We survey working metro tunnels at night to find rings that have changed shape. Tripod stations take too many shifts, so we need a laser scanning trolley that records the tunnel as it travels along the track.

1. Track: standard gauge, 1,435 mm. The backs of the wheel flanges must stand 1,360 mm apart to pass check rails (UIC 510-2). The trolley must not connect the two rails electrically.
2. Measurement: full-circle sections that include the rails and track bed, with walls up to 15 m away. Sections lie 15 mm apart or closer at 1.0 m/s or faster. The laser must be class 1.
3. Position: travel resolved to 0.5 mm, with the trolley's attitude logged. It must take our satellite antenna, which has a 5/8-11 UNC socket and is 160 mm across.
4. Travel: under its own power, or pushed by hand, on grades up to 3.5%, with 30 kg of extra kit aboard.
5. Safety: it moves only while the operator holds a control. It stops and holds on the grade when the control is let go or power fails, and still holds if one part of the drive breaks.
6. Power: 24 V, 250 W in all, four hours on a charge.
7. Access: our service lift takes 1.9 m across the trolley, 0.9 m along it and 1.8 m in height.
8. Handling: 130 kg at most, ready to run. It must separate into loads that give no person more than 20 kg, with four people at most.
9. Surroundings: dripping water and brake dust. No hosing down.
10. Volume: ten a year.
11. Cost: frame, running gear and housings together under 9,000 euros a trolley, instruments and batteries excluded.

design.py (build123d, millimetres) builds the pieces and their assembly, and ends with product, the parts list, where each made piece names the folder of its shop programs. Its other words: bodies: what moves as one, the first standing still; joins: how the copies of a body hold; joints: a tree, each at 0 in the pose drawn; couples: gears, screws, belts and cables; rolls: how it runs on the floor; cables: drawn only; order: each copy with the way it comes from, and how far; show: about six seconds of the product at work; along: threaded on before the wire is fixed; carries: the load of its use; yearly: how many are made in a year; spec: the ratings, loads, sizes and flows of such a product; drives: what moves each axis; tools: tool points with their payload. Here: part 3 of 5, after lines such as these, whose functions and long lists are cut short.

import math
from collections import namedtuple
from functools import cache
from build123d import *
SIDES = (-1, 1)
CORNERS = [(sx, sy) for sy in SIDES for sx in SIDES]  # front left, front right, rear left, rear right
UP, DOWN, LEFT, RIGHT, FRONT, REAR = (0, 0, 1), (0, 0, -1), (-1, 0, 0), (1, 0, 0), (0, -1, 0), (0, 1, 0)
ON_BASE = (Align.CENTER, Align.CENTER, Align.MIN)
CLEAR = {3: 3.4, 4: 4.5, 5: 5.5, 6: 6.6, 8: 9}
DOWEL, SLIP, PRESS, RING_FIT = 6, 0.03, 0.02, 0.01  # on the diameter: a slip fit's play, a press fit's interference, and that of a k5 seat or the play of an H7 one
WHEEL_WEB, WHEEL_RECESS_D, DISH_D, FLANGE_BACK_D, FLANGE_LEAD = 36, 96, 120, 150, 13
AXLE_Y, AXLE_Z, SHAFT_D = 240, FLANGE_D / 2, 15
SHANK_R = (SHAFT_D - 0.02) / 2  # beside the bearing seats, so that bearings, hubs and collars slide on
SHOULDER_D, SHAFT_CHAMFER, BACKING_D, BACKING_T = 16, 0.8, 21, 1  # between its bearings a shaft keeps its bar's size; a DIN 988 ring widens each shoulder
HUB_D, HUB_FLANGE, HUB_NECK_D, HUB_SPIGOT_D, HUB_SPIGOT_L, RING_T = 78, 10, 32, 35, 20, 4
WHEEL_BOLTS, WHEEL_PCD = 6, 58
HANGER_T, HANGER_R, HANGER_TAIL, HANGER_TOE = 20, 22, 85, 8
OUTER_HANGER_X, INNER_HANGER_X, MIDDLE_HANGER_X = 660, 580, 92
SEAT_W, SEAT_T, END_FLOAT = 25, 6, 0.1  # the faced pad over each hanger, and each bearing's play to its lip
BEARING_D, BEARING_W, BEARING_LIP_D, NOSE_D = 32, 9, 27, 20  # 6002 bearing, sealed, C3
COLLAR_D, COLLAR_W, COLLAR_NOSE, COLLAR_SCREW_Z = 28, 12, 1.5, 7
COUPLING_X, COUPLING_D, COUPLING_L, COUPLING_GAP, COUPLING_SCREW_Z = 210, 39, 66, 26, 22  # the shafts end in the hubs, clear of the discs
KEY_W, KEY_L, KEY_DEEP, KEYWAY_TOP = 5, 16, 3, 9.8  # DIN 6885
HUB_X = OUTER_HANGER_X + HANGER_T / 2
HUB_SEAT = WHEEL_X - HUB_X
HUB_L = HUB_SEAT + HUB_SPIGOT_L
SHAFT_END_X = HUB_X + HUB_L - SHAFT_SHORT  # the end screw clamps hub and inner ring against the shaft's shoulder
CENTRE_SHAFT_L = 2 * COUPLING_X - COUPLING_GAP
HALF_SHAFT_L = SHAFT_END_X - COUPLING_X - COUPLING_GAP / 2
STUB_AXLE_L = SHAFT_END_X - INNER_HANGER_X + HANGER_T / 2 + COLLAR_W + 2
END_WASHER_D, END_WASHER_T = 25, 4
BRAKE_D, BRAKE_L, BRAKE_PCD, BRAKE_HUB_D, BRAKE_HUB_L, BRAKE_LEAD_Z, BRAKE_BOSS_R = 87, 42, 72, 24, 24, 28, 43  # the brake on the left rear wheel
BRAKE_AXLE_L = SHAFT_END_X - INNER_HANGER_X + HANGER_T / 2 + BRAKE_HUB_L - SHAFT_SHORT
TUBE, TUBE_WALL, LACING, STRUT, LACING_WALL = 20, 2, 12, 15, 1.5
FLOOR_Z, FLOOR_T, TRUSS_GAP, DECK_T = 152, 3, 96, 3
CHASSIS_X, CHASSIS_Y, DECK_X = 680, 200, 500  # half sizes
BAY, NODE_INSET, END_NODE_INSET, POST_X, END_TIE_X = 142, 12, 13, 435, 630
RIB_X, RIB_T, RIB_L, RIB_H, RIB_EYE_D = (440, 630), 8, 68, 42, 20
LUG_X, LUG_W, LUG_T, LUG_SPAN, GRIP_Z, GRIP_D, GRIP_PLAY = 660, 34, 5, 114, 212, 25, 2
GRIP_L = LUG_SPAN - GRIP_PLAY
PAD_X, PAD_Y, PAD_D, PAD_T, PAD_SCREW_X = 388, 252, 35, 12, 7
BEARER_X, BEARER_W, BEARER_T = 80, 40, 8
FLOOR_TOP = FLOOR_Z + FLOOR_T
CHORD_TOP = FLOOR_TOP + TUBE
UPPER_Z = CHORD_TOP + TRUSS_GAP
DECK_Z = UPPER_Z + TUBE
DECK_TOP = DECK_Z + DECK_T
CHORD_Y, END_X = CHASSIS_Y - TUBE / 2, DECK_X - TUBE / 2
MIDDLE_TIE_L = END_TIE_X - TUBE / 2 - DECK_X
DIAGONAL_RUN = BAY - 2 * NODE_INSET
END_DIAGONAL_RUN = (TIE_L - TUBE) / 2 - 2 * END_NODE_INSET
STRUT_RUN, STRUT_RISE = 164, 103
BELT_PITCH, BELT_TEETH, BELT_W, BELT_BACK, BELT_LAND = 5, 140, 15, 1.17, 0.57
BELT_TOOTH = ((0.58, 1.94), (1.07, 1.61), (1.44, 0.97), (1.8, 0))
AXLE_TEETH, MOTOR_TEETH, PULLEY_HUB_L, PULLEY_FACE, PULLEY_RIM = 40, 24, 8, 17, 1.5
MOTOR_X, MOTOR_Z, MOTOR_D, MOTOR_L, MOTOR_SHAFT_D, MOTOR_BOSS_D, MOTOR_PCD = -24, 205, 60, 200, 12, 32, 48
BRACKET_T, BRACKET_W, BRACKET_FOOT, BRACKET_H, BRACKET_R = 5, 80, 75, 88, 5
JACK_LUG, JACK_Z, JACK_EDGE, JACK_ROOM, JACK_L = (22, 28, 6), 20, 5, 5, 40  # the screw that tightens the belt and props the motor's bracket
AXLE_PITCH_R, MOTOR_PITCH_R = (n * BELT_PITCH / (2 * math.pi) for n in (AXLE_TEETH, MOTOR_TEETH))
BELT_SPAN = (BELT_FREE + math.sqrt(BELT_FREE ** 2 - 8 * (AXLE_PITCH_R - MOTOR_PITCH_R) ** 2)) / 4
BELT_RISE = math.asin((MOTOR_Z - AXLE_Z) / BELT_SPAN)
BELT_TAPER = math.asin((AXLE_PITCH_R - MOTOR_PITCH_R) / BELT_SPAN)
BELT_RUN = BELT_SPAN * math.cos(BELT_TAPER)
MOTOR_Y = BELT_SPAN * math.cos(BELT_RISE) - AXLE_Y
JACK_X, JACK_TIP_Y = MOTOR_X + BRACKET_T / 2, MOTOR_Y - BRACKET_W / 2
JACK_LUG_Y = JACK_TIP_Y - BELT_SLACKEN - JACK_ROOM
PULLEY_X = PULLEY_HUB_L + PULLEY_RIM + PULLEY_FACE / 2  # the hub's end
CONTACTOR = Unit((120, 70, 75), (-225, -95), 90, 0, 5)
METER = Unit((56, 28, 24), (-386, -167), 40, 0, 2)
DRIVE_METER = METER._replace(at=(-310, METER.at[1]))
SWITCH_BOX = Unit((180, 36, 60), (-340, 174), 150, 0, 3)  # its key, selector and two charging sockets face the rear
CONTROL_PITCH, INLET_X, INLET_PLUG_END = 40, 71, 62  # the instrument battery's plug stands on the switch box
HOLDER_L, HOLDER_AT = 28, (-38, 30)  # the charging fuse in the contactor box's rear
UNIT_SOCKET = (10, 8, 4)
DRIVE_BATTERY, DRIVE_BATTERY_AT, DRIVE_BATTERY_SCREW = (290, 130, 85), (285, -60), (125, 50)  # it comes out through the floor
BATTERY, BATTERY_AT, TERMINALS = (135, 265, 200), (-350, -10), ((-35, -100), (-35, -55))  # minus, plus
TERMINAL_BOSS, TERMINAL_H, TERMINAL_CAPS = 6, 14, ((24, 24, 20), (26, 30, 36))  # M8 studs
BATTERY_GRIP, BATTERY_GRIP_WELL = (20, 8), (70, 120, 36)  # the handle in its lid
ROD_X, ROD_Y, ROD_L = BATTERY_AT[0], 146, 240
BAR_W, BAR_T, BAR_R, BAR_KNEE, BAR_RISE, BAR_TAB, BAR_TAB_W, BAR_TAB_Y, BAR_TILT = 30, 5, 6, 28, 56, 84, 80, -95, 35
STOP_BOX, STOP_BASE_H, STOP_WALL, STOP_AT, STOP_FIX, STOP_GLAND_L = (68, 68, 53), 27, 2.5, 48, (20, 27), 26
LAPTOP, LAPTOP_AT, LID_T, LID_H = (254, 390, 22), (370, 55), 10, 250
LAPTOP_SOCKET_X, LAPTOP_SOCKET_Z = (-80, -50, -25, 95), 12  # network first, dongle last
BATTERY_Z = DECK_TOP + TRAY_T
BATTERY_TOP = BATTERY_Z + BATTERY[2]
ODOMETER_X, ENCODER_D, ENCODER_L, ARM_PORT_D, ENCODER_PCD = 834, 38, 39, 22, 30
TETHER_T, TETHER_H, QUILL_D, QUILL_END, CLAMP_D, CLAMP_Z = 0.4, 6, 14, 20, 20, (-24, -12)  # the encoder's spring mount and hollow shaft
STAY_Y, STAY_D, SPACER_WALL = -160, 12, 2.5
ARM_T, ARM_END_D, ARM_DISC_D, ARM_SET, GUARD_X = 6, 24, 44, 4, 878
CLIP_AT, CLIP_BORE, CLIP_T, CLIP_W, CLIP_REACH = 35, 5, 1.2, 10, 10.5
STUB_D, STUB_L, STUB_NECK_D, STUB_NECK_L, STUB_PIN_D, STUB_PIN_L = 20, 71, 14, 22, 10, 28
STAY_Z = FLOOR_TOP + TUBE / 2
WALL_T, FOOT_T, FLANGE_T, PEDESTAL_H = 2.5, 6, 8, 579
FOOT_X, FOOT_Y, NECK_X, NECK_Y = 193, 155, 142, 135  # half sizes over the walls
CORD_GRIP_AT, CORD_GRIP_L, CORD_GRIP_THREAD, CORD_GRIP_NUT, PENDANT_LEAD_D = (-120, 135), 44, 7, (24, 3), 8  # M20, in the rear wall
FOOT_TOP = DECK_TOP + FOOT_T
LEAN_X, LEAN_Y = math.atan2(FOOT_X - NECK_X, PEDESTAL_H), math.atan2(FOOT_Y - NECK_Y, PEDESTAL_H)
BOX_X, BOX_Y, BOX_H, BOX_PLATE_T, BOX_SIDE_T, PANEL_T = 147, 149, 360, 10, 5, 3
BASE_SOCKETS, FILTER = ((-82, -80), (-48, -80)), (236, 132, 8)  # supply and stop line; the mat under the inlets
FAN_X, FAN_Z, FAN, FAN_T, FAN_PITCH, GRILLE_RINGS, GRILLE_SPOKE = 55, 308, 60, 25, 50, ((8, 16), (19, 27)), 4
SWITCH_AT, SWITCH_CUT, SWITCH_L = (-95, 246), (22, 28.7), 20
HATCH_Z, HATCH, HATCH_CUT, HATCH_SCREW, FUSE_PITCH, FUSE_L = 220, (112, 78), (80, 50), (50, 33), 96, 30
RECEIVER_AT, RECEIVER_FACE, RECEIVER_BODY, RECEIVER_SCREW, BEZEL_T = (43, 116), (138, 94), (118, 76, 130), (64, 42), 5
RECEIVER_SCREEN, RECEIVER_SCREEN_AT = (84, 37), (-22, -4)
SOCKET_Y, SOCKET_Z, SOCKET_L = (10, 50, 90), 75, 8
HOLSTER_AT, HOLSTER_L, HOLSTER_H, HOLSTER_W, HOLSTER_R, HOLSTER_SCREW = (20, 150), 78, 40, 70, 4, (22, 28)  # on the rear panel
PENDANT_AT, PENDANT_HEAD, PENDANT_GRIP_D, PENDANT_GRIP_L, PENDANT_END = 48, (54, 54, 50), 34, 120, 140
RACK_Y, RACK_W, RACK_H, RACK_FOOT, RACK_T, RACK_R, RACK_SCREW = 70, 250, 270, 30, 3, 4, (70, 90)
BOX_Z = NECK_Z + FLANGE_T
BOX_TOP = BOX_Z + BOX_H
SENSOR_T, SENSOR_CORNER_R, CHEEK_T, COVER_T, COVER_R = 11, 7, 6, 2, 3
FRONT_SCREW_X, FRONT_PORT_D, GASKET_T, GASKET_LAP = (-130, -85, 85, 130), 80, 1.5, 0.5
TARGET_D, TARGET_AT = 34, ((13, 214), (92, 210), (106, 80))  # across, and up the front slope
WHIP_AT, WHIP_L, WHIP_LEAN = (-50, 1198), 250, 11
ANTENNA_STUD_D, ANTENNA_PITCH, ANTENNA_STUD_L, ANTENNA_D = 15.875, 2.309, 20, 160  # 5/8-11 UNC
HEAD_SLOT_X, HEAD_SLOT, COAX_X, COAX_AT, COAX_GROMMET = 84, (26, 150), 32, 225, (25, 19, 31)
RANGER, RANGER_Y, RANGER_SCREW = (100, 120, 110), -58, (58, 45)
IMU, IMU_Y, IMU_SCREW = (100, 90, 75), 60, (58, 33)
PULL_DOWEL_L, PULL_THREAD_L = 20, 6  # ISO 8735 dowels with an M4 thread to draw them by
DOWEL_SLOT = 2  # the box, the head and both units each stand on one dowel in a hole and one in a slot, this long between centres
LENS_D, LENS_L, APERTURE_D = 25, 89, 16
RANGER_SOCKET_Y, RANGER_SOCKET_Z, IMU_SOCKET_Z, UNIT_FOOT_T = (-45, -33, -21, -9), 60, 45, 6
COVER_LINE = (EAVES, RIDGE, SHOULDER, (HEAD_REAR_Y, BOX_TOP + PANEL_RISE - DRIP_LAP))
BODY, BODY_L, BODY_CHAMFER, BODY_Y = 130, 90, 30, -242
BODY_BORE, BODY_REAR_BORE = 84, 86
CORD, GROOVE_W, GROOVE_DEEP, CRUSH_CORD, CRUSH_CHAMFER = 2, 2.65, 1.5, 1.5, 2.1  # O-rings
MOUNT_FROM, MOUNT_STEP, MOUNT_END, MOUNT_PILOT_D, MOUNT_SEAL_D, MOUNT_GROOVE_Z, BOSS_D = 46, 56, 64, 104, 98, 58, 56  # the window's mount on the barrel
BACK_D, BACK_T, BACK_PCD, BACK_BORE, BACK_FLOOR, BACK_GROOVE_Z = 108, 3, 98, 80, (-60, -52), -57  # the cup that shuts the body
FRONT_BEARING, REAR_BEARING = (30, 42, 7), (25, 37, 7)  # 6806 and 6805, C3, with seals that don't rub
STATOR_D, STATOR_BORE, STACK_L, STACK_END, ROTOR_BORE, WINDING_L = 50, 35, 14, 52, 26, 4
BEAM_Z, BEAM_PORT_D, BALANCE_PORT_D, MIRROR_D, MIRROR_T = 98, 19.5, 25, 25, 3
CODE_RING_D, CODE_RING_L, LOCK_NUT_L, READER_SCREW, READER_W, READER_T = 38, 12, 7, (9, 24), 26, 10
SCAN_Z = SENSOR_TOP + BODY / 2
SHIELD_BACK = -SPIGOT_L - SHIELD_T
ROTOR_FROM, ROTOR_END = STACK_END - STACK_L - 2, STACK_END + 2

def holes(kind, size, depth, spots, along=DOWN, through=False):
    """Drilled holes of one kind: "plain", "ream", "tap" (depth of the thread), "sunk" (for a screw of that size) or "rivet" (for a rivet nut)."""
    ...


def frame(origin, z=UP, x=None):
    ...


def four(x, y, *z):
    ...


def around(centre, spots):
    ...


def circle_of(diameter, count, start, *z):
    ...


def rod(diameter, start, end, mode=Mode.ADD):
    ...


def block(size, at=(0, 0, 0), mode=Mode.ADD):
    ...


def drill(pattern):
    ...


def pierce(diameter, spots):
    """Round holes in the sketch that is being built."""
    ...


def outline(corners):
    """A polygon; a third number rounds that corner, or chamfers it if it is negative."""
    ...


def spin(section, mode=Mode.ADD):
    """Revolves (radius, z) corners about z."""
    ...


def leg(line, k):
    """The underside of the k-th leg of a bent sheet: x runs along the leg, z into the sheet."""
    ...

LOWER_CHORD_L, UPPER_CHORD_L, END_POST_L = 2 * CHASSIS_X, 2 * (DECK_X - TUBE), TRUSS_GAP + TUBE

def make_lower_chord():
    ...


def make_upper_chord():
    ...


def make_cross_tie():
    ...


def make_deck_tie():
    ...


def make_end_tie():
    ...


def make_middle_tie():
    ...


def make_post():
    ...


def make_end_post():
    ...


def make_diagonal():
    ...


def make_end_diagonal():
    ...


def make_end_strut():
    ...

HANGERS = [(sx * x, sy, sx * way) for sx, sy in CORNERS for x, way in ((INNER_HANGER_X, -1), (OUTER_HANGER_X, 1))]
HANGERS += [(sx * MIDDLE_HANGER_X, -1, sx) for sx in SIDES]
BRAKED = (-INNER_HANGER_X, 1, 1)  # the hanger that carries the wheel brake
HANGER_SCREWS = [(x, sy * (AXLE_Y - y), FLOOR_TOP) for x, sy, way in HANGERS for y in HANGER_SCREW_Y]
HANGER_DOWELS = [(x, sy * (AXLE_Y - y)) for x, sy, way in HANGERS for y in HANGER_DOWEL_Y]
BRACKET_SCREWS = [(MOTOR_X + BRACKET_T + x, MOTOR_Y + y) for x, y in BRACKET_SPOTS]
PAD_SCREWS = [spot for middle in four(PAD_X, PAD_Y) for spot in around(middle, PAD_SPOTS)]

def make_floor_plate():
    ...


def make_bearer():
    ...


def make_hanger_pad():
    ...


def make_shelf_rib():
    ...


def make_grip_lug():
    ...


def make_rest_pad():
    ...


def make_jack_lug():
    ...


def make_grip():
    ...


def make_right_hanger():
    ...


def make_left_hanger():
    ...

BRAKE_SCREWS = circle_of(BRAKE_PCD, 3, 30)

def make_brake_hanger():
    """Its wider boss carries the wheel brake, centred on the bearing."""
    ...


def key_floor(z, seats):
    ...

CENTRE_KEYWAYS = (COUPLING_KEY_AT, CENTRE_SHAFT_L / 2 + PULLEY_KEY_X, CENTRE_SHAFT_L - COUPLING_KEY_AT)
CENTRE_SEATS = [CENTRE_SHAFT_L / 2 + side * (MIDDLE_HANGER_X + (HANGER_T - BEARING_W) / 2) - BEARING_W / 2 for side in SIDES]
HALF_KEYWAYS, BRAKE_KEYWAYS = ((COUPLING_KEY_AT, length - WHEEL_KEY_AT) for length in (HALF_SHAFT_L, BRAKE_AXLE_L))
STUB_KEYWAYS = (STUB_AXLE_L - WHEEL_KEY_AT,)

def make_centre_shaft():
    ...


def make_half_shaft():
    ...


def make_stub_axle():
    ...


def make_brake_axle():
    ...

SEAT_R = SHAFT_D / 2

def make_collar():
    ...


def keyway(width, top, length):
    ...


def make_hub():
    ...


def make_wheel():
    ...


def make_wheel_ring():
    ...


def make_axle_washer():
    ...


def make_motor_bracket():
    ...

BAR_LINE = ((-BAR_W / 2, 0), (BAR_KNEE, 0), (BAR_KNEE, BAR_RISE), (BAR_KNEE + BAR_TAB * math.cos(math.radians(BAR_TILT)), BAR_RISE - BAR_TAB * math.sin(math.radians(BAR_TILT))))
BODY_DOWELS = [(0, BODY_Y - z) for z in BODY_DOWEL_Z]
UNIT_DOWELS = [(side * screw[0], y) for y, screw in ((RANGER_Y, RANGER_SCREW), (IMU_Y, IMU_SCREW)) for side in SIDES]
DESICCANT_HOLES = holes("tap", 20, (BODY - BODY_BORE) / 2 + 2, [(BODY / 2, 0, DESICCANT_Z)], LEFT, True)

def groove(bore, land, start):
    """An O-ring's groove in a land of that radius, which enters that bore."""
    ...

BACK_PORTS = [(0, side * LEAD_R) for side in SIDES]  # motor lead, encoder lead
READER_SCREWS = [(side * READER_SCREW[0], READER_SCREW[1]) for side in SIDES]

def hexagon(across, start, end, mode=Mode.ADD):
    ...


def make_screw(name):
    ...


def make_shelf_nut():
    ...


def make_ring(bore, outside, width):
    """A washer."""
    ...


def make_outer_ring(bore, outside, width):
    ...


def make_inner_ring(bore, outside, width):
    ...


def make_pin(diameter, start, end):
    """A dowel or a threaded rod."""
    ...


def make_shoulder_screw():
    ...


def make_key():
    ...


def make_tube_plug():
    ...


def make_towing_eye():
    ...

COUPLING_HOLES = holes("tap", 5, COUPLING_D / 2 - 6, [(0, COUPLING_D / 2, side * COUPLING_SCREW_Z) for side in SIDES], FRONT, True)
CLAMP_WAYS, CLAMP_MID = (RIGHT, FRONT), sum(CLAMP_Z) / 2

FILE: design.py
CLAMP_HOLES = [hole for x, y, _ in CLAMP_WAYS for hole in holes("tap", 3, (CLAMP_D - STUB_PIN_D) / 2 + 1, [(x * CLAMP_D / 2, y * CLAMP_D / 2, CLAMP_MID)], (-x, -y, 0), True)]


def make_coupling():
    with BuildPart() as coupling:
        half = [(COUPLING_D / 2, 7), (COUPLING_D / 2 - 5, 7), (COUPLING_D / 2 - 5, 12), (COUPLING_D / 2, 12), (COUPLING_D / 2, COUPLING_L / 2, -1), (SEAT_R, COUPLING_L / 2, -0.5)]
        spin(half + [(r, -z, *edge) for r, z, *edge in half[::-1]])
        rod(SHAFT_D + 6, -12, 12, Mode.SUBTRACT)  # through the disc packs and the floating spacer
        with Locations((0, 0, -COUPLING_L / 2)):
            keyway(KEY_W, KEYWAY_TOP, COUPLING_L)
        drill(COUPLING_HOLES)
    return coupling.part


Pulley = namedtuple("Pulley", "teeth pitch_r rim_d hub_d bore key key_top first_groove")
BELT_TURN = math.pi - BELT_RISE - BELT_TAPER
AXLE_PULLEY = Pulley(AXLE_TEETH, AXLE_PITCH_R, 70, 40, SHOULDER_D, KEY_W, KEYWAY_TOP + (SHOULDER_D - SHAFT_D) / 2, BELT_TURN + BELT_PITCH / 2 / AXLE_PITCH_R)
MOTOR_PULLEY = Pulley(MOTOR_TEETH, MOTOR_PITCH_R, 42, 27, MOTOR_SHAFT_D, 4, 7.8, BELT_TURN + (BELT_RUN - BELT_PITCH / 2) / MOTOR_PITCH_R)


def pulley_holes(size):
    return holes("tap", 5, (size.hub_d - size.bore) / 2 + 1.5, [(0, size.hub_d / 2, PULLEY_HUB_L / 2)], FRONT, True)


def make_pulley(size):
    length = PULLEY_HUB_L + PULLEY_FACE + 2 * PULLEY_RIM
    with BuildPart() as pulley:
        rod(size.hub_d, 0, PULLEY_HUB_L)
        for z in (PULLEY_HUB_L, length - PULLEY_RIM):
            rod(size.rim_d, z, z + PULLEY_RIM)
        with BuildSketch(Plane.XY.offset(PULLEY_HUB_L + PULLEY_RIM)):
            Circle(size.pitch_r - BELT_LAND)
            with PolarLocations(size.pitch_r - BELT_LAND, size.teeth, math.degrees(size.first_groove)):
                SlotOverall(4.3, 3.4, mode=Mode.SUBTRACT)
        extrude(amount=PULLEY_FACE)
        rod(size.bore + SLIP, 0, length, Mode.SUBTRACT)
        keyway(size.key, size.key_top, length)
        drill(pulley_holes(size))
    return pulley.part


def belt_point(s, h):
    """The point s along the belt from the top of the axle's pulley, and h outside the pitch line."""
    a, r1, r2 = BELT_TAPER, AXLE_PITCH_R + h, MOTOR_PITCH_R + h
    wrap = MOTOR_PITCH_R * (math.pi - 2 * a)
    if s < BELT_RUN:
        return r1 * math.sin(a) + s * math.cos(a), r1 * math.cos(a) - s * math.sin(a)
    if s < BELT_RUN + wrap:
        t = math.pi / 2 - a - (s - BELT_RUN) / MOTOR_PITCH_R
        return BELT_SPAN + r2 * math.cos(t), r2 * math.sin(t)
    s -= BELT_RUN + wrap
    if s < BELT_RUN:
        return BELT_SPAN + r2 * math.sin(a) - s * math.cos(a), -r2 * math.cos(a) - s * math.sin(a)
    t = a - math.pi / 2 - (s - BELT_RUN) / AXLE_PITCH_R
    return r1 * math.cos(t), r1 * math.sin(t)


def make_belt():
    half = [(u, -BELT_LAND - depth) for u, depth in BELT_TOOTH]
    tooth = [(-u, h) for u, h in half[::-1]] + half
    (x1, y1), (x2, y2) = belt_point(0, BELT_BACK), belt_point(BELT_RUN, BELT_BACK)
    with BuildPart() as belt:
        with BuildSketch():
            with BuildLine():
                Line((x1, y1), (x2, y2))
                ThreePointArc((x2, y2), (BELT_SPAN + MOTOR_PITCH_R + BELT_BACK, 0), (x2, -y2))
                Line((x2, -y2), (x1, -y1))
                ThreePointArc((x1, -y1), (-AXLE_PITCH_R - BELT_BACK, 0), (x1, y1))
            make_face()
            Polygon(*[belt_point((k + 0.5) * BELT_PITCH + u, h) for k in range(BELT_TEETH) for u, h in tooth], align=None, mode=Mode.SUBTRACT)
        extrude(amount=BELT_W / 2, both=True)
    return belt.part


MOTOR_HOLES = holes("tap", 5, 10, circle_of(MOTOR_PCD, 4, 45, 0))
ENCODER_HOLES = holes("tap", 3, 4.5, circle_of(ENCODER_PCD, 3, 60, 0), UP, True)


def make_gear_motor():
    with BuildPart() as motor:
        spin([(0, -MOTOR_L), (26, -MOTOR_L, 3), (26, -155), (28.5, -155), (28.5, -60), (MOTOR_D / 2, -60, -1), (MOTOR_D / 2, 0, -1),
              (MOTOR_BOSS_D / 2, 0), (MOTOR_BOSS_D / 2, 3, -0.5), (0, 3)])  # brake and encoder, motor, gearbox
        rod(MOTOR_SHAFT_D + 0.1, -20, 3, Mode.SUBTRACT)
        drill(MOTOR_HOLES)
    return motor.part


def make_motor_shaft():
    end = PULLEY_X - MOTOR_X
    with BuildPart() as part:
        spin([(0, -20), (MOTOR_SHAFT_D / 2, -20), (MOTOR_SHAFT_D / 2, end, -0.5), (0, end)])
        with BuildSketch(Plane.YZ):
            with Locations((0, end - 13)):
                SlotOverall(KEY_L, MOTOR_PULLEY.key, rotation=90)
        extrude(amount=MOTOR_PULLEY.key_top - 0.3)
    return part.part


def make_wheel_brake():
    """Flange, dust ring and coil; springs squeeze its disc unless the coil is fed."""
    r, bore = BRAKE_D / 2, BRAKE_HUB_D / 2 + 0.1
    with BuildPart() as brake:
        spin([(BEARING_D / 2 + 1, 0), (r, 0), (r, 6), (r - 1, 6), (r - 1, 17), (r, 17), (r, BRAKE_L, -1), (END_WASHER_D / 2 + 2, BRAKE_L), (END_WASHER_D / 2 + 2, BRAKE_HUB_L - 2),
              (bore, BRAKE_HUB_L - 2), (bore, 6), (BEARING_D / 2 + 1, 6)])
        drill(holes("plain", CLEAR[4], BRAKE_L, [(*spot, BRAKE_L) for spot in BRAKE_SCREWS]))
    return brake.part


def make_brake_hub():
    with BuildPart() as hub:
        spin([(SEAT_R, 0, -0.5), (NOSE_D / 2 + 1, 0), (NOSE_D / 2 + 1, 2), (BRAKE_HUB_D / 2, 3), (BRAKE_HUB_D / 2, BRAKE_HUB_L, -0.5), (SEAT_R, BRAKE_HUB_L, -0.5)])
        keyway(KEY_W, KEYWAY_TOP, BRAKE_HUB_L)
    return hub.part

def make_encoder():
    """The case hangs on its own bearings; a spring plate, fast to it at three posts and to the arm at three nuts, only keeps it from turning."""
    with BuildPart() as encoder:
        spin([(0, TETHER_H), (ENCODER_D / 2, TETHER_H, -0.5), (ENCODER_D / 2, ENCODER_L, 2), (0, ENCODER_L)])
        rod(ENCODER_D, 0, TETHER_T)
        rod(ARM_PORT_D, 0, TETHER_T, Mode.SUBTRACT)
        with Locations(*circle_of(ENCODER_PCD, 3, 0)):
            rod(5, 0, TETHER_H)
        with Locations(*circle_of(ENCODER_PCD, 3, 60)):
            rod(7, 0, ENCODER_HOLES[0].depth)
        rod(QUILL_D + 0.1, 0, QUILL_END, Mode.SUBTRACT)
        drill(ENCODER_HOLES)
    return encoder.part


def make_encoder_shaft():
    with BuildPart() as quill:
        rod(QUILL_D, CLAMP_Z[1], QUILL_END)
        rod(CLAMP_D, *CLAMP_Z)
        rod(STUB_PIN_D + 0.01, CLAMP_Z[0], TETHER_H, Mode.SUBTRACT)
        drill(CLAMP_HOLES)
    return quill.part


def unit_holes(unit):
    return holes("tap", 4, 9, [(side * unit.pitch / 2, 0, 0) for side in SIDES], UP)


def unit_sockets(unit):
    width, depth, height = unit.size
    return [(width * ((k + 1) / (unit.sockets + 1) - 0.5), depth / 4, height - UNIT_SOCKET[2]) for k in range(unit.sockets)]


def make_unit(unit):
    """A cased electronic unit with cooling fins and a row of keyed sockets in its top."""
    width, depth, height = unit.size
    with BuildPart() as case:
        block(unit.size)
        fillet(case.edges().filter_by(Axis.Z), 3)
        if unit.fins:
            with Locations((0, -depth / 4, height - 5)), GridLocations(width / (unit.fins + 1), 0, unit.fins, 1):
                Box(3, depth / 2, 5, align=ON_BASE, mode=Mode.SUBTRACT)
        for spot in unit_sockets(unit):
            block(UNIT_SOCKET, spot, Mode.SUBTRACT)
        drill(unit_holes(unit))
    return case.part


HOLDER_HOLES = holes("tap", 12, HOLDER_L + 2, [(HOLDER_AT[0], CONTACTOR.size[1] / 2, HOLDER_AT[1])], FRONT)
INLET_HOLES = holes("tap", 20, SOCKET_L + 2, [(INLET_X, 0, SWITCH_BOX.size[2])])


def make_contactor_box():
    with BuildPart() as box:
        add(make_unit(CONTACTOR))
        drill(HOLDER_HOLES)
    return box.part


def make_switch_box():
    with BuildPart() as box:
        add(make_unit(SWITCH_BOX))
        drill(INLET_HOLES)
        with Locations(Plane(origin=(0, SWITCH_BOX.size[1] / 2, SWITCH_BOX.size[2] / 2), x_dir=RIGHT, z_dir=REAR)):
            with GridLocations(CONTROL_PITCH, 0, 4, 1):
                rod(29, 0, 8)  # main key, mode selector, and a capped charging socket for each battery
            block((2, 20, 24), (-1.5 * CONTROL_PITCH, 0, 8))
            block((7, 26, 16), (-0.5 * CONTROL_PITCH, 0, 8))
    return box.part


def make_battery_socket():
    with BuildPart() as socket:
        rod(20, -SOCKET_L, 16)
        hexagon(24, 0, 3)
        rod(16, 5, 16, Mode.SUBTRACT)
        block((3, 2, 11), (7.5, 0, 5))  # the key: the plug enters one way only
    return socket.part


def make_battery_plug():
    with BuildPart() as plug:
        spin([(10, 6), (13, 6), (13, 24), (11.5, 24), (11.5, INLET_PLUG_END - 10), (9.5, INLET_PLUG_END), (0, INLET_PLUG_END), (0, 16), (10, 16)])
        with BuildSketch(Plane.XY.offset(16)):
            Circle(7.8)
            with Locations((7.5, 0)):
                Rectangle(3.4, 2.4, mode=Mode.SUBTRACT)
        extrude(amount=-10)
    return plug.part


def make_pendant():
    """It hangs by its head; the hand holds the paddle on its grip half pressed."""
    with BuildPart() as pendant:
        block(PENDANT_HEAD)
        fillet(pendant.edges().filter_by(Axis.Z), 10)
        spin([(0, -PENDANT_END), (6, -PENDANT_END), (9, -PENDANT_GRIP_L), (PENDANT_GRIP_D / 2, -PENDANT_GRIP_L, 6), (PENDANT_GRIP_D / 2, 0), (0, 0)])
        block((10, 16, 70), (3 - PENDANT_GRIP_D / 2, 0, -90))
        with Locations(Plane(origin=(-PENDANT_HEAD[0] / 2, 0, PENDANT_HEAD[2] / 2), z_dir=LEFT)):
            rod(18, 0, 4)  # start button
    return pendant.part


def make_panel_light(size):
    """The lit face of a display or lamp."""
    with BuildPart() as face:
        with BuildSketch():
            RectangleRounded(*size, 2)
        extrude(amount=1)
    return face.part


PACK_HOLES = holes("tap", 5, 10, four(*DRIVE_BATTERY_SCREW, 0), UP)


def make_drive_battery():
    with BuildPart() as battery:
        block(DRIVE_BATTERY)
        fillet(battery.edges(), 4)
        drill(PACK_HOLES)
    return battery.part


def make_battery():
    with BuildPart() as battery:
        block(BATTERY)
        fillet(battery.edges().filter_by(Axis.Z), 3)
        with Locations(*TERMINALS):
            rod(20, BATTERY[2], BATTERY[2] + TERMINAL_BOSS)
            rod(8, BATTERY[2], BATTERY[2] + TERMINAL_H)
        with BuildSketch(Plane.XY.offset(BATTERY[2] - 25)):
            Rectangle(*BATTERY[:2])
            RectangleRounded(BATTERY[0] - 2, BATTERY[1] - 2, 2, mode=Mode.SUBTRACT)
        extrude(amount=2, mode=Mode.SUBTRACT)  # seam of the lid
        well_y = TERMINALS[1][1] + 15 + BATTERY_GRIP_WELL[1] / 2
        block(BATTERY_GRIP_WELL, (0, well_y, BATTERY[2] - BATTERY_GRIP_WELL[2]), Mode.SUBTRACT)
        block((BATTERY_GRIP[0], BATTERY_GRIP_WELL[1], BATTERY_GRIP[1]), (0, well_y, BATTERY[2] - BATTERY_GRIP[1]))
    return battery.part


def stop_shell(start, end, hollow_from):
    block((*STOP_BOX[:2], end - start), (0, 0, start))
    fillet(edges().filter_by(Axis.Z), 6)
    block((STOP_BOX[0] - 2 * STOP_WALL, STOP_BOX[1] - 2 * STOP_WALL, end - start - STOP_WALL), (0, 0, hollow_from), Mode.SUBTRACT)


def make_stop_box():
    with BuildPart() as box:
        stop_shell(0, STOP_BASE_H, STOP_WALL)
        drill(holes("plain", CLEAR[4], STOP_WALL, [(*spot, 0) for spot in four(*STOP_FIX)], UP))
        with Locations(Plane(origin=(0, STOP_BOX[1] / 2, STOP_BASE_H / 2), z_dir=REAR)):
            rod(24, 0, STOP_GLAND_L)  # M20 gland
    return box.part


def make_stop_lid():
    with BuildPart() as lid:
        stop_shell(STOP_BASE_H, STOP_BOX[2], STOP_BASE_H)
    return lid.part


def make_stop_knob():
    with BuildPart() as knob:
        spin([(0, 0), (14.75, 0), (14.75, 11), (11, 11), (11, 20), (20, 20), (20, 37, 6), (0, 39)])
    return knob.part


LAMP, LAMP_LIFT = (110, 44, 60), 18


def make_lamp():
    with BuildPart() as lamp:
        block(LAMP, (0, 0, LAMP_LIFT))
        fillet(lamp.edges().filter_by(Axis.Y), 8)
        with Locations((0, -LAMP[1] / 2, LAMP_LIFT)), GridLocations(10, 0, 9, 1):
            Box(5, 20, LAMP[2], align=ON_BASE, mode=Mode.SUBTRACT)
        rod(22, 0, LAMP_LIFT)
        rod(8, -14, 0)
    return lamp.part


KEYBOARD, KEYBOARD_X, SCREEN = (110, 350), -35, (350, 200)


def make_laptop_base():
    with BuildPart() as base:
        block(LAPTOP)
        fillet(base.edges().filter_by(Axis.Z), 6)
        chamfer(base.edges().group_by(Axis.Z)[0], 3)
        block((*KEYBOARD, 2), (KEYBOARD_X, 0, LAPTOP[2] - 2), Mode.SUBTRACT)
        block((62, 105, 0.6), (75, -60, LAPTOP[2] - 0.6), Mode.SUBTRACT)  # touch pad
        for x in LAPTOP_SOCKET_X:
            block((14, 20, 6), (x, -LAPTOP[1] / 2, LAPTOP_SOCKET_Z - 3), Mode.SUBTRACT)
    return base.part


def make_laptop_keys():
    with BuildPart() as keys:
        block((*KEYBOARD, 1))
        with Locations((0, 0, 1)), GridLocations(18, 19, 6, 18):
            Box(15, 16, 1.5, align=ON_BASE)
    return keys.part


def make_laptop_lid():
    with BuildPart() as lid:
        with BuildSketch():
            RectangleRounded(LAPTOP[1], LID_H, 6)
        extrude(amount=-LID_T)
    return lid.part


def make_dongle():
    with BuildPart() as dongle:
        block((18, 9, 32))
        fillet(dongle.edges().filter_by(Axis.Z), 2)
        block((14.04, 6.04, 10), (0, 0, -10))
    return dongle.part


def make_mouse():
    with BuildPart() as mouse:
        with BuildSketch():
            SlotOverall(78, 50)
        extrude(amount=22)
        fillet(mouse.edges().group_by(Axis.Z)[-1], 18)
    return mouse.part


FAN_HOLES = holes("tap", 4, 10, four(FAN_PITCH / 2, FAN_PITCH / 2, 0), UP)


def make_fan_frame():
    with BuildPart() as fan:
        with BuildSketch():
            RectangleRounded(FAN, FAN, 4)
            Circle(FAN / 2 - 1.5, mode=Mode.SUBTRACT)
        extrude(amount=FAN_T)
        rod(26, 0, 3)
        for turn in (0, 90):
            Box(FAN - 2, 3, 3, rotation=(0, 0, turn), align=ON_BASE)
        drill(FAN_HOLES)
    return fan.part


def make_fan_rotor():
    with BuildPart() as rotor:
        rod(26, 3, FAN_T - 1)
        with Locations((0, 0, 14)), PolarLocations(19, 7):
            Box(15, 18, 1, rotation=(45, 0, 0))
    return rotor.part


def make_rocker_switch():
    width, height = SWITCH_CUT[0] - 0.2, SWITCH_CUT[1] - 0.4
    with BuildPart() as switch:
        block((25, 31, 2))
        block((width, height, SWITCH_L), (0, 0, -SWITCH_L))
        extrude(Plane.XZ * outline([(-9, 2), (9, 2), (9, 3), (-9, 3)]), amount=12, both=True)
        extrude(Plane.YZ * outline([(-12, 3), (12, 3), (12, 7), (0, 4)]), amount=9, both=True)
        barb = [(height / 2, -PANEL_T - 6), (height / 2 + 0.9, -PANEL_T)]
        extrude(Plane.YZ * outline(barb + [(-y, z) for y, z in barb[::-1]]), amount=4, both=True)
    return switch.part


FUSE_HOLES = holes("tap", 3, 8, [(side * FUSE_PITCH / 2, 0, 0) for side in SIDES], UP, True)


def make_fuse_block():
    with BuildPart() as fuses:
        block((FUSE_PITCH + 12, HATCH_CUT[1] + 6, 8))
        block((*HATCH_CUT, FUSE_L))
        block((HATCH_CUT[0] - 6, HATCH_CUT[1] - 6, 14), mode=Mode.SUBTRACT)
        with Locations((0, 0, 3)), GridLocations(12, 0, 6, 1):
            Box(5, 19, 11, align=ON_BASE)  # blade fuses
        drill(FUSE_HOLES)
    return fuses.part


def make_receiver():
    with BuildPart() as receiver:
        with BuildSketch():
            RectangleRounded(*RECEIVER_FACE, 4)
            pierce(CLEAR[3], four(*RECEIVER_SCREW))
        extrude(amount=BEZEL_T)
        with BuildSketch():
            RectangleRounded(*RECEIVER_BODY[:2], 3)
        extrude(amount=-RECEIVER_BODY[2])
        with Locations((43, RECEIVER_SCREEN_AT[1])):  # cursor keys
            rod(34, BEZEL_T - 1.5, BEZEL_T, Mode.SUBTRACT)
            with PolarLocations(10.5, 4):
                rod(9, BEZEL_T - 1.5, BEZEL_T + 1.5)
            rod(8, BEZEL_T - 1.5, BEZEL_T + 1.5)
        with Locations((-18, -36)), GridLocations(15, 0, 6, 1):
            rod(6, BEZEL_T, BEZEL_T + 1.5)
    return receiver.part


# M12 codings to IEC 61076-2: where the keys stand. No plug fits another's socket.
CODINGS = {"A": (90,), "B": (135,), "D": (45, 225), "L": (0, 90, 180), "X": (45, 135, 225, 315)}


def make_socket(coding):
    with BuildPart() as socket:
        rod(16, -SOCKET_L, 0)
        hexagon(19, 0, 3)
        rod(12, 3, 12)
        rod(8, 5, 12, Mode.SUBTRACT)
        for turn in CODINGS[coding]:
            with PolarLocations(4, 1, turn):
                Box(2, 1.5, 12, align=ON_BASE)
    return socket.part


PLUG_END = 45


def make_plug(coding):
    with BuildPart() as plug:
        spin([(6, 4), (7.5, 4), (7.5, 16), (7, 16), (7, 34), (5.5, PLUG_END), (0, PLUG_END), (0, 12), (6, 12)])
        with BuildSketch(Plane.XY.offset(12)):
            Circle(3.8)
            for turn in CODINGS[coding]:
                with PolarLocations(4, 1, turn):
                    Rectangle(2.4, 1.9, mode=Mode.SUBTRACT)
        extrude(amount=-6.5)
    return plug.part


def make_whip():
    with BuildPart() as whip:
        rod(6, -CHEEK_T, 0)
        rod(14, 0, 18)
        with Locations(Plane(origin=(0, 0, 11), z_dir=REAR)):
            Cone(6, 4.5, WHIP_L, align=ON_BASE)
    return whip.part


def make_mat(size):
    """A strip of tape, a pad or a filter."""
    with BuildPart() as mat:
        block(size)
    return mat.part


def make_target():
    with BuildPart() as target:
        rod(TARGET_D, 0, 1)
    return target.part


def make_antenna():
    r = ANTENNA_D / 2
    with BuildPart() as antenna:
        spin([(ANTENNA_STUD_D / 2, 0), (16, 0), (16, 14), (42, 16, 6), (r - 14, 44), (r, 46, 2), (r, 66, 8), (r / 2, 77, 150), (0, 78), (0, ANTENNA_STUD_L + 3), (ANTENNA_STUD_D / 2, ANTENNA_STUD_L + 3)])
        with Locations((COAX_X, 0)):
            rod(11, 2, 18)  # TNC socket
    return antenna.part


def footed_case(size, screw):
    """A case on a foot plate with four screw holes; one dowel places it in a hole, the other only clocks it in a slot."""
    with BuildPart(mode=Mode.PRIVATE) as case:
        block(size)
        fillet(case.edges().filter_by(Axis.Z), 6)
        with BuildSketch():
            RectangleRounded(2 * screw[0] + 14, size[1], 4)
            pierce(CLEAR[5], four(*screw))
            pierce(DOWEL + SLIP, [(screw[0], 0)])
            with Locations((-screw[0], 0)):
                SlotCenterToCenter(DOWEL_SLOT, DOWEL + SLIP, mode=Mode.SUBTRACT)
        extrude(amount=UNIT_FOOT_T)
    return case.part


LENS_SEAL_Z = sum(BACK_FLOOR) / 2 + 0.5
LENS_GROOVE = groove(LENS_D, LENS_D / 2, RANGER_Y - RANGER[1] / 2 - BODY_Y + LENS_SEAL_Z - GROOVE_W / 2)


def make_rangefinder():
    with BuildPart() as lens:
        spin([(0, 0), (LENS_D / 2, 0), *LENS_GROOVE, (LENS_D / 2, LENS_L, -1), (APERTURE_D / 2, LENS_L), (APERTURE_D / 2, LENS_L - 3), (0, LENS_L - 3)])
    with BuildPart() as ranger:
        add(footed_case(RANGER, RANGER_SCREW))
        with Locations((0, 0, RANGER[2] - 8)), GridLocations(9, 0, 9, 1):
            Box(4, RANGER[1], 8, align=ON_BASE, mode=Mode.SUBTRACT)
        with Locations(Plane(origin=(0, -RANGER[1] / 2, BODY / 2), z_dir=FRONT)):  # lens tube, in line with the spindle
            add(lens.part)
        for y in RANGER_SOCKET_Y:
            block((8, 10, 10), (RANGER[0] / 2, y - RANGER_Y, RANGER_SOCKET_Z - 5), Mode.SUBTRACT)
    return ranger.part


def make_inertial_unit():
    with BuildPart() as imu:
        add(footed_case(IMU, IMU_SCREW))
        with Locations(Plane(origin=(IMU[0] / 2, 0, IMU_SOCKET_Z), z_dir=RIGHT)):
            rod(18, 0, 12)  # socket
    return imu.part


def make_stator():
    with BuildPart() as stator:
        rod(STATOR_D, STACK_END - STACK_L, STACK_END)
        rod(STATOR_D - 5, STACK_END - STACK_L - WINDING_L, STACK_END + WINDING_L)
        rod(STATOR_BORE, 0, 2 * STACK_END, Mode.SUBTRACT)
        with PolarLocations(STATOR_BORE / 2, 18):
            Box(2.4, 1.2, 2 * STACK_END, align=ON_BASE, mode=Mode.SUBTRACT)
    return stator.part


def make_rotor():
    with BuildPart() as rotor:
        rod(STATOR_BORE - 1.2, ROTOR_FROM, ROTOR_END)
        rod(ROTOR_BORE, 0, ROTOR_END, Mode.SUBTRACT)
    return rotor.part


def make_code_ring():
    with BuildPart() as ring:
        bore, end = REAR_BEARING[0] / 2, SHIELD_BACK - CODE_RING_L
        spin([(bore, end), (CODE_RING_D / 2, end), (CODE_RING_D / 2, SHIELD_BACK - 1), (bore + 1.5, SHIELD_BACK - 1), (bore + 1.5, SHIELD_BACK), (bore, SHIELD_BACK)])
    return ring.part


def make_read_head():
    with BuildPart() as head:
        block((READER_W, 10, READER_T), (0, READER_SCREW[1] + 0.5, SHIELD_BACK - READER_T))
        drill(holes("plain", CLEAR[3], READER_T, [(*spot, SHIELD_BACK) for spot in READER_SCREWS]))
    return head.part


def make_lock_nut():
    with BuildPart() as nut:
        rod(38, 0, LOCK_NUT_L)
        rod(REAR_BEARING[0], 0, LOCK_NUT_L, Mode.SUBTRACT)
        with PolarLocations(19, 4):
            Box(4, 5, LOCK_NUT_L, align=ON_BASE, mode=Mode.SUBTRACT)
    return nut.part


def make_mirror():
    """Its slight hollow, 0.02 deep, undoes the window's spread of the beam; it is drawn flat."""
    with BuildPart() as flat:
        with BuildSketch():
            Ellipse(MIRROR_D / 2, MIRROR_D / math.sqrt(2))
        extrude(amount=-MIRROR_T)
    return flat.part


# Places

def brace_place(foot, run, rise):
    """A brace from foot, run being its level reach as (x, y)."""
    reach = Vector(*run, rise)
    return frame(Vector(foot) + reach / 2, tuple(reach.cross(Vector(UP)).normalized()), tuple(reach))


def on_axle(x, sy, way, keyway_to=UP):
    return frame((x, sy * AXLE_Y, AXLE_Z), (way, 0, 0), keyway_to)


def set_screw(place, radius, length, z, way):
    """A set screw in a hub at place, its tip on a shaft of that radius."""
    return place * frame(Vector(way) * (radius + length) + Vector(0, 0, z), way)


HERE = Location()
CHORD_MID, UPPER_MID = FLOOR_TOP + TUBE / 2, UPPER_Z + TUBE / 2
DIAGONAL_BAYS = [(sy, bottom, way) for sy in SIDES for bottom, way in ((-2, -1), (-2, 1), (0, -1), (0, 1), (2, -1), (2, 1))]
POSTS = four(POST_X, CHORD_Y) + [(sx * END_X, 0) for sx in SIDES]
RIBS = [(sx * x, sy) for sx, sy in CORNERS for x in RIB_X]
LUGS = [frame((sx * LUG_X, sy * y, GRIP_Z), (0, sy * way, 0), (-sy * way, 0, 0)) for sx, sy in CORNERS for y, way in ((CHASSIS_Y, 1), (CHASSIS_Y - LUG_SPAN, -1))]
RIGHT_HANGERS = [h for h in HANGERS if h[1] * h[2] < 0]
LEFT_HANGERS = [h for h in HANGERS if h not in RIGHT_HANGERS and h != BRAKED]
HANGER_PLACES = {(x, sy, way): on_axle(x - way * HANGER_T / 2, sy, way, (0, way, 0)) for x, sy, way in HANGERS}
HANGER_BEARINGS = [on_axle(x + way * (HANGER_T / 2 - BEARING_W), sy, way) for x, sy, way in HANGERS]
COLLARED = [h for h in HANGERS if abs(h[0]) != OUTER_HANGER_X and h != BRAKED]
COLLARS = [on_axle(x + way * HANGER_T / 2, sy, way) for x, sy, way in COLLARED]
HUBS = [on_axle(sx * HUB_X, sy, sx) for sx, sy in CORNERS]
CENTRE_SHAFT = on_axle(-CENTRE_SHAFT_L / 2, -1, 1)
SHAFT_LENGTHS, SHAFT_KEYWAYS = (HALF_SHAFT_L, HALF_SHAFT_L, BRAKE_AXLE_L, STUB_AXLE_L), (HALF_KEYWAYS, HALF_KEYWAYS, BRAKE_KEYWAYS, STUB_KEYWAYS)
WHEEL_SHAFTS = [on_axle(sx * (SHAFT_END_X - length), sy, sx) for (sx, sy), length in zip(CORNERS, SHAFT_LENGTHS)]
KEYS = [CENTRE_SHAFT * Pos(key_floor(z, CENTRE_SEATS), 0, z) for z in CENTRE_KEYWAYS]
KEYS += [place * Pos(SHAFT_D / 2 - KEY_DEEP, 0, z) for place, keyways in zip(WHEEL_SHAFTS, SHAFT_KEYWAYS) for z in keyways]
PLAIN_HUBS = [HUBS[0], *HUBS[2:]]  # the front right one carries the odometer
BRAKE_PLACE, BRAKE_HUB_PLACE = HANGER_PLACES[BRAKED] * Pos(0, 0, HANGER_T), on_axle(BRAKED[0] + HANGER_T / 2, *BRAKED[1:])
END_WASHERS = [place * Pos(0, 0, HUB_L) for place in HUBS] + [BRAKE_HUB_PLACE * Pos(0, 0, BRAKE_HUB_L)]
JACK_PLACE = frame((JACK_X, JACK_LUG_Y, FLOOR_TOP), FRONT)
COUPLINGS = [on_axle(sx * COUPLING_X, -1, 1) for sx in SIDES]
AXLE_PULLEY_PLACE, MOTOR_PULLEY_PLACE = on_axle(PULLEY_X, -1, -1), frame((PULLEY_X, MOTOR_Y, MOTOR_Z), LEFT, UP)
MOTOR_PLACE = frame((MOTOR_X, MOTOR_Y, MOTOR_Z), RIGHT, UP)
ARM_WAY = (0, -AXLE_Y - STAY_Y, AXLE_Z - STAY_Z)
GUARD_PLACE = frame((GUARD_X, STAY_Y, STAY_Z), RIGHT, ARM_WAY)
CLIP_PLACE = GUARD_PLACE * frame((CLIP_AT, -CLIP_REACH, 0), DOWN, REAR)
CASE_PLACE = on_axle(0, -1, 1, REAR)
ENCODER_PLACE = on_axle(ODOMETER_X, -1, 1, ARM_WAY)
BAR_PLACE = Pos(ROD_X, BATTERY_AT[1] + BAR_TAB_Y, BATTERY_TOP)
TERMINAL_PLACES = [Pos(*spot, BATTERY_TOP) for spot in around(BATTERY_AT, TERMINALS)]
STOP_PLACE = BAR_PLACE * Location(leg(BAR_LINE, 2)) * Pos(STOP_AT, 0, BAR_T)
LAPTOP_PLACE = Pos(*LAPTOP_AT, DECK_TOP)
LID_PLACE = LAPTOP_PLACE * frame((LID_T - LAPTOP[0] / 2, 0, LAPTOP[2] + LID_H / 2), RIGHT)
FACE_WALLS = [frame((0, sy * (FOOT_Y - WALL_T), FOOT_TOP), (0, sy * math.cos(LEAN_Y), math.sin(LEAN_Y)), (-sy, 0, 0)) for sy in SIDES]
SIDE_WALLS = [frame((sx * (FOOT_X - WALL_T), 0, FOOT_TOP), (sx * math.cos(LEAN_X), 0, math.sin(LEAN_X)), (0, sx, 0)) for sx in SIDES]
CORD_GRIP_PLACE = FACE_WALLS[1] * Pos(*CORD_GRIP_AT, WALL_T)
INLET_PLACE = Pos(*SWITCH_BOX.at, DECK_TOP) * Pos(INLET_HOLES[0].at)
HATCH_UNDER = PANEL_T + GASKET_T - GASKET_LAP
BOX_SIDES = [frame((sx * (BOX_X - BOX_SIDE_T), 0, BOX_Z), (sx, 0, 0), (0, sx, 0)) for sx in SIDES]
PANELS = [frame((0, sy * BOX_Y, BOX_Z), (0, sy, 0), (-sy, 0, 0)) for sy in SIDES]
RACK_FACE = frame((0, RACK_Y, BOX_Z + BOX_PLATE_T), FRONT)
SOCKETS = [BOX_SIDES[1] * Pos(y, SOCKET_Z, BOX_SIDE_T) for y in SOCKET_Y] + [frame((*spot, BOX_Z), DOWN) for spot in BASE_SOCKETS]  # network, odometer, drive, supply, stop
HOLSTER_PLACE = frame((HOLSTER_AT[0], BOX_Y + PANEL_T, BOX_Z + HOLSTER_AT[1]), UP, FRONT)
PENDANT_PLACE = HOLSTER_PLACE * Pos(-PENDANT_AT, 0, PANEL_T)
METER_FACE = (METER.size[0] - 8, METER.size[2] - 8)
METER_FACES = [frame((meter.at[0], meter.at[1] - meter.size[1] / 2, BATTERY_Z + meter.size[2] / 2), FRONT) for meter in (METER, DRIVE_METER)]
CHEEK_FACES = [frame((sx * (BOX_X + CHEEK_T), 0, 0), RIGHT) for sx in SIDES]
COVER_PLACE = frame((0, 0, 0), UP, REAR)
COAX_PLACE = COVER_PLACE * Location(leg(COVER_LINE, 1)) * Pos(COAX_AT, -COAX_X, COVER_T)
HEAD_FRONT_PLACE = frame((0, -BOX_Y, BOX_TOP), FRONT)
SCANNER = frame((0, BODY_Y, SCAN_Z), FRONT)
BACK_PLACES = [SCANNER * frame((*spot, BACK_FLOOR[0]), DOWN) for spot in BACK_PORTS]
DESICCANT_PLACE = SCANNER * frame(DESICCANT_HOLES[0].at, RIGHT)
# The scanner's dowels are drawn from below, so that it slides forward off the lens by itself; the two units' are drawn from above.
PULL_DOWELS = [frame((*spot, BOX_TOP + PULL_DOWEL_L), DOWN) for spot in BODY_DOWELS] + [Pos(*spot, BOX_TOP) for spot in UNIT_DOWELS]
O_RINGS = {"Nose seal": (MOUNT_SEAL_D - 2 * GROOVE_DEEP, CORD), "Barrel seal": (BODY_BORE, CRUSH_CORD), "Back seal": (BODY_REAR_BORE - 2 * GROOVE_DEEP, CORD),
           "Lens seal": (LENS_D - 2 * GROOVE_DEEP, CORD)}
AXLE_BEARING = (SHAFT_D, BEARING_D, BEARING_W)

# Set screws, and all screws on the running gear, the motor, the odometer, the battery rods and the scanner, take medium thread lock.
SCREWS = {
    "Hanger screw": "ISO7380 M6x20", "Grip screw": "ISO4762 M6x16", "Wheel screw": "ISO4762 M6x50", "Axle screw": "ISO4762 M6x20",
    "Collar screw": "ISO4026 M5x6", "Coupling screw": "ISO4026 M5x10", "Axle pulley screw": "ISO4026 M5x10", "Motor pulley screw": "ISO4026 M5x6",
    "Motor screw": "ISO4762 M5x12", "Bracket screw": "ISO4762 M5x10", "Pack screw": "ISO7380 M5x10", "Floor unit screw": "ISO7380 M4x10",
    "Deck screw": "ISO10642 M4x12", "Deck unit screw": "ISO7380 M4x10", "Meter screw": "ISO7380 M4x12", "Stop screw": "ISO7380 M4x8",
    "Clamp screw": "ISO4026 M3x5", "Encoder screw": "ISO4762 M3x10", "Foot bolt": "ISO4762 M8x20", "Box bolt": "ISO4762 M6x20",
    "Side screw": "ISO10642 M4x16", "Panel screw": "ISO7380 M4x10", "Fan screw": "ISO7380 M4x10", "Hatch screw": "ISO7380 M3x8",
    "Fuse screw": "ISO10642 M3x10", "Receiver screw": "ISO7380 M3x8", "Rack screw": "ISO7380 M4x10", "Rack unit screw": "ISO7380 M4x10",
    "Standoff screw": "ISO7380 M3x6", "Board screw": "ISO7380 M3x6", "Head bolt": "ISO4762 M6x20", "Body screw": "ISO4762 M6x25",
    "Sensor screw": "ISO4762 M5x16", "Cheek screw": "ISO7380 M5x16", "Head front screw": "ISO7380 M3x8", "Cover screw": "ISO7380 M3x8",
    "Barrel screw": "ISO4762 M6x50", "Shield screw": "ISO4762 M4x16", "Reader screw": "ISO4762 M3x16", "Mirror plug screw": "ISO4762 M3x10",
    "Disc screw": "ISO7380 M6x16", "Case screw": "ISO7380 M4x16", "Stay screw": "ISO4762 M6x12", "Arm screw": "ISO4762 M6x65",
    "Clip screw": "ISO7380 M4x8", "Skirt screw": "ISO7380 M5x12", "Mast screw": "ISO10642 M8x25", "Holster screw": "ISO7380 M4x8",
    "Nose screw": "ISO10642 M3x20", "Back screw": "ISO10642 M3x10", "Pad screw": "ISO7380 M5x12", "Brake screw": "ISO4762 M4x50",
    "Jack screw": f"ISO4026 M5x{JACK_L}", "Shroud screw": "ISO4762 M3x8"}


def fit(name, places):
    return [place * make_screw(SCREWS[name]) for place in places]


def bolt(name, place, spots, z=0, way=UP):
    """Screws of that name at spots of a piece at place, their heads at height z and looking the given way."""
    return fit(name, [place * frame((*spot[:2], z), way) for spot in spots])


def copies(piece, places):
    return [place * piece for place in places]


if __name__ == "__main__":
    assembly = Compound(children=[
        Pos(0, 0, FLOOR_Z) * make_floor_plate(),  # Floor plate-1
        *copies(make_lower_chord(), [frame((0, sy * CHORD_Y, CHORD_MID), (0, sy, 0)) for sy in SIDES]),  # Lower chord
        *copies(make_upper_chord(), [Pos(0, sy * CHORD_Y, UPPER_MID) for sy in SIDES]),  # Upper chord
        *copies(make_cross_tie(), [frame((sx * END_X, 0, CHORD_MID), UP, REAR) for sx in SIDES]),  # Cross tie
        *copies(make_deck_tie(), [frame((sx * END_X, 0, UPPER_MID), UP, REAR) for sx in SIDES]),  # Deck tie
        *copies(make_end_tie(), [frame((sx * END_TIE_X, 0, CHORD_MID), UP, REAR) for sx in SIDES]),  # End tie
        *copies(make_middle_tie(), [Pos(sx * (DECK_X + MIDDLE_TIE_L / 2), 0, CHORD_MID) for sx in SIDES]),  # Middle tie
        *copies(make_post(), [frame((*spot, CHORD_TOP + TRUSS_GAP / 2), REAR, UP) for spot in POSTS]),  # Post

        *copies(make_end_post(), [frame((sx * END_X, sy * CHORD_Y, CHORD_TOP + END_POST_L / 2), (0, sy, 0), UP) for sx, sy in CORNERS]),  # End post
        *copies(make_diagonal(), [brace_place((n * BAY + way * NODE_INSET, sy * CHORD_Y, CHORD_TOP), (way * DIAGONAL_RUN, 0), TRUSS_GAP) for sy, n, way in DIAGONAL_BAYS]),  # Diagonal
        *copies(make_end_diagonal(), [brace_place((sx * END_X, sy * (TUBE / 2 + END_NODE_INSET), CHORD_TOP), (0, sy * END_DIAGONAL_RUN), TRUSS_GAP) for sx, sy in CORNERS]),  # End diagonal
        *copies(make_end_strut(), [brace_place((sx * (DECK_X + STRUT_RUN), sy * CHORD_Y, CHORD_TOP), (-sx * STRUT_RUN, 0), STRUT_RISE) for sx, sy in CORNERS]),  # End strut
        *copies(make_bearer(), [frame((sx * BEARER_X, 0, DECK_Z - BEARER_T), UP, (sx, 0, 0)) for sx in SIDES]),  # Bearer
        *copies(make_shelf_rib(), [frame((x - sy * RIB_T / 2, sy * CHASSIS_Y, FLOOR_TOP), (sy, 0, 0), (0, sy, 0)) for x, sy in RIBS]),  # Shelf rib
        *copies(make_grip_lug(), LUGS),  # Grip lug
        *copies(make_rest_pad(), [Pos(spot) for spot in four(PAD_X, PAD_Y, FLOOR_Z - PAD_T)]),  # Rest pad
        *bolt("Pad screw", HERE, PAD_SCREWS, FLOOR_TOP),  # Pad screw
        JACK_PLACE * make_jack_lug(),  # Jack lug-1
        *copies(make_hanger_pad(), [frame((x, sy * AXLE_Y, FLOOR_Z - SEAT_T), UP, (-sy, 0, 0)) for x, sy, way in HANGERS]),  # Hanger pad
        *copies(make_tube_plug(), [frame((sx * CHASSIS_X, sy * CHORD_Y, CHORD_MID), (sx, 0, 0)) for sx, sy in CORNERS]),  # Tube plug
        *copies(make_grip(), [place * Pos(0, 0, -GRIP_L) for place in LUGS[::2]]),  # Grip
        *fit("Grip screw", [place * Pos(0, 0, LUG_T) for place in LUGS[::2]]),  # Grip screw
        *copies(make_shoulder_screw(), [place * Pos(0, 0, -GRIP_PLAY) for place in LUGS[1::2]]),  # Grip pin
        frame((0, -AXLE_Y, FLOOR_TOP), UP, REAR) * make_towing_eye(),  # Towing eye-1
        Pos(0, AXLE_Y, FLOOR_TOP) * make_lamp(),  # Lamp-1
        frame((0, AXLE_Y + LAMP[1] / 2, FLOOR_TOP + LAMP_LIFT + LAMP[2] / 2), REAR) * make_panel_light((LAMP[0] - 12, LAMP[2] - 12)),  # Lamp lens-1
        *copies(make_shelf_nut(), [frame((0, sy * AXLE_Y, FLOOR_Z), DOWN) for sy in SIDES]),  # Shelf nut

        *copies(make_right_hanger(), [HANGER_PLACES[h] for h in RIGHT_HANGERS]),  # Right hanger
        *copies(make_left_hanger(), [HANGER_PLACES[h] for h in LEFT_HANGERS]),  # Left hanger
        HANGER_PLACES[BRAKED] * make_brake_hanger(),  # Brake hanger-1
        *bolt("Hanger screw", HERE, HANGER_SCREWS, FLOOR_TOP),  # Hanger screw
        *copies(make_pin(DOWEL, 0, 16), [Pos(*spot, FLOOR_Z - 16) for spot in HANGER_DOWELS]),  # Hanger dowel
        *copies(make_outer_ring(*AXLE_BEARING), HANGER_BEARINGS),  # Axle bearing outer
        *copies(make_inner_ring(*AXLE_BEARING), HANGER_BEARINGS),  # Axle bearing inner
        *copies(make_ring(SHAFT_D + 0.05, BACKING_D, BACKING_T), [place * Pos(0, 0, -BACKING_T) for place in HANGER_BEARINGS]),  # Backing ring
        CENTRE_SHAFT * make_centre_shaft(),  # Centre shaft-1
        *copies(make_half_shaft(), WHEEL_SHAFTS[:2]),  # Half shaft
        WHEEL_SHAFTS[2] * make_brake_axle(),  # Brake axle-1
        WHEEL_SHAFTS[3] * make_stub_axle(),  # Stub axle-1
        *copies(make_key(), [place * frame((0, 0, 0), RIGHT, UP) for place in KEYS]),  # Key
        *copies(make_collar(), COLLARS),  # Collar
        *fit("Collar screw", [set_screw(place, SHANK_R, 6, COLLAR_SCREW_Z, RIGHT) for place in COLLARS]),  # Collar screw
        *copies(make_coupling(), COUPLINGS),  # Coupling
        *fit("Coupling screw", [set_screw(place, SHANK_R, 10, side * COUPLING_SCREW_Z, REAR) for place in COUPLINGS for side in SIDES]),  # Coupling screw
        *copies(make_hub(), HUBS),  # Hub
        *copies(make_wheel(), [place * Pos(0, 0, HUB_SEAT) for place in HUBS]),  # Wheel
        *copies(make_wheel_ring(), [place * Pos(0, 0, HUB_SEAT + WHEEL_WEB) for place in PLAIN_HUBS]),  # Wheel ring
        *[screw for place in HUBS for screw in bolt("Wheel screw", place, circle_of(WHEEL_PCD, WHEEL_BOLTS, 30), HUB_SEAT + WHEEL_WEB + RING_T)],  # Wheel screw
        *copies(make_axle_washer(), END_WASHERS),  # Axle washer
        *fit("Axle screw", [place * Pos(0, 0, END_WASHER_T) for place in END_WASHERS]),  # Axle screw
        BRAKE_PLACE * make_wheel_brake(),  # Wheel brake-1
        BRAKE_HUB_PLACE * make_brake_hub(),  # Brake hub-1
        *bolt("Brake screw", BRAKE_PLACE, BRAKE_SCREWS, BRAKE_L),  # Brake screw

        AXLE_PULLEY_PLACE * make_pulley(AXLE_PULLEY),  # Axle pulley-1
        *fit("Axle pulley screw", [set_screw(AXLE_PULLEY_PLACE, SHOULDER_D / 2, 10, PULLEY_HUB_L / 2, REAR)]),  # Axle pulley screw
        MOTOR_PULLEY_PLACE * make_pulley(MOTOR_PULLEY),  # Motor pulley-1
        *fit("Motor pulley screw", [set_screw(MOTOR_PULLEY_PLACE, MOTOR_SHAFT_D / 2, 6, PULLEY_HUB_L / 2, REAR)]),  # Motor pulley screw
        on_axle(0, -1, -1, (0, math.cos(BELT_RISE), math.sin(BELT_RISE))) * make_belt(),  # Belt-1
        Pos(MOTOR_X + BRACKET_T, MOTOR_Y, FLOOR_TOP) * make_motor_bracket(),  # Motor bracket-1
        MOTOR_PLACE * make_gear_motor(),  # Gear motor-1
        MOTOR_PLACE * make_motor_shaft(),  # Motor shaft-1
        *bolt("Motor screw", MOTOR_PLACE, circle_of(MOTOR_PCD, 4, 45), BRACKET_T),  # Motor screw
        *copies(make_ring(5.3, 10, 1), [Pos(*spot, FLOOR_Z - 1) for spot in BRACKET_SCREWS]),  # Bracket washer
        *bolt("Bracket screw", HERE, BRACKET_SCREWS, FLOOR_Z - 1, DOWN),  # Bracket screw
        *fit("Jack screw", [frame((JACK_X, JACK_TIP_Y - JACK_L, FLOOR_TOP + JACK_Z), FRONT)]),  # Jack screw
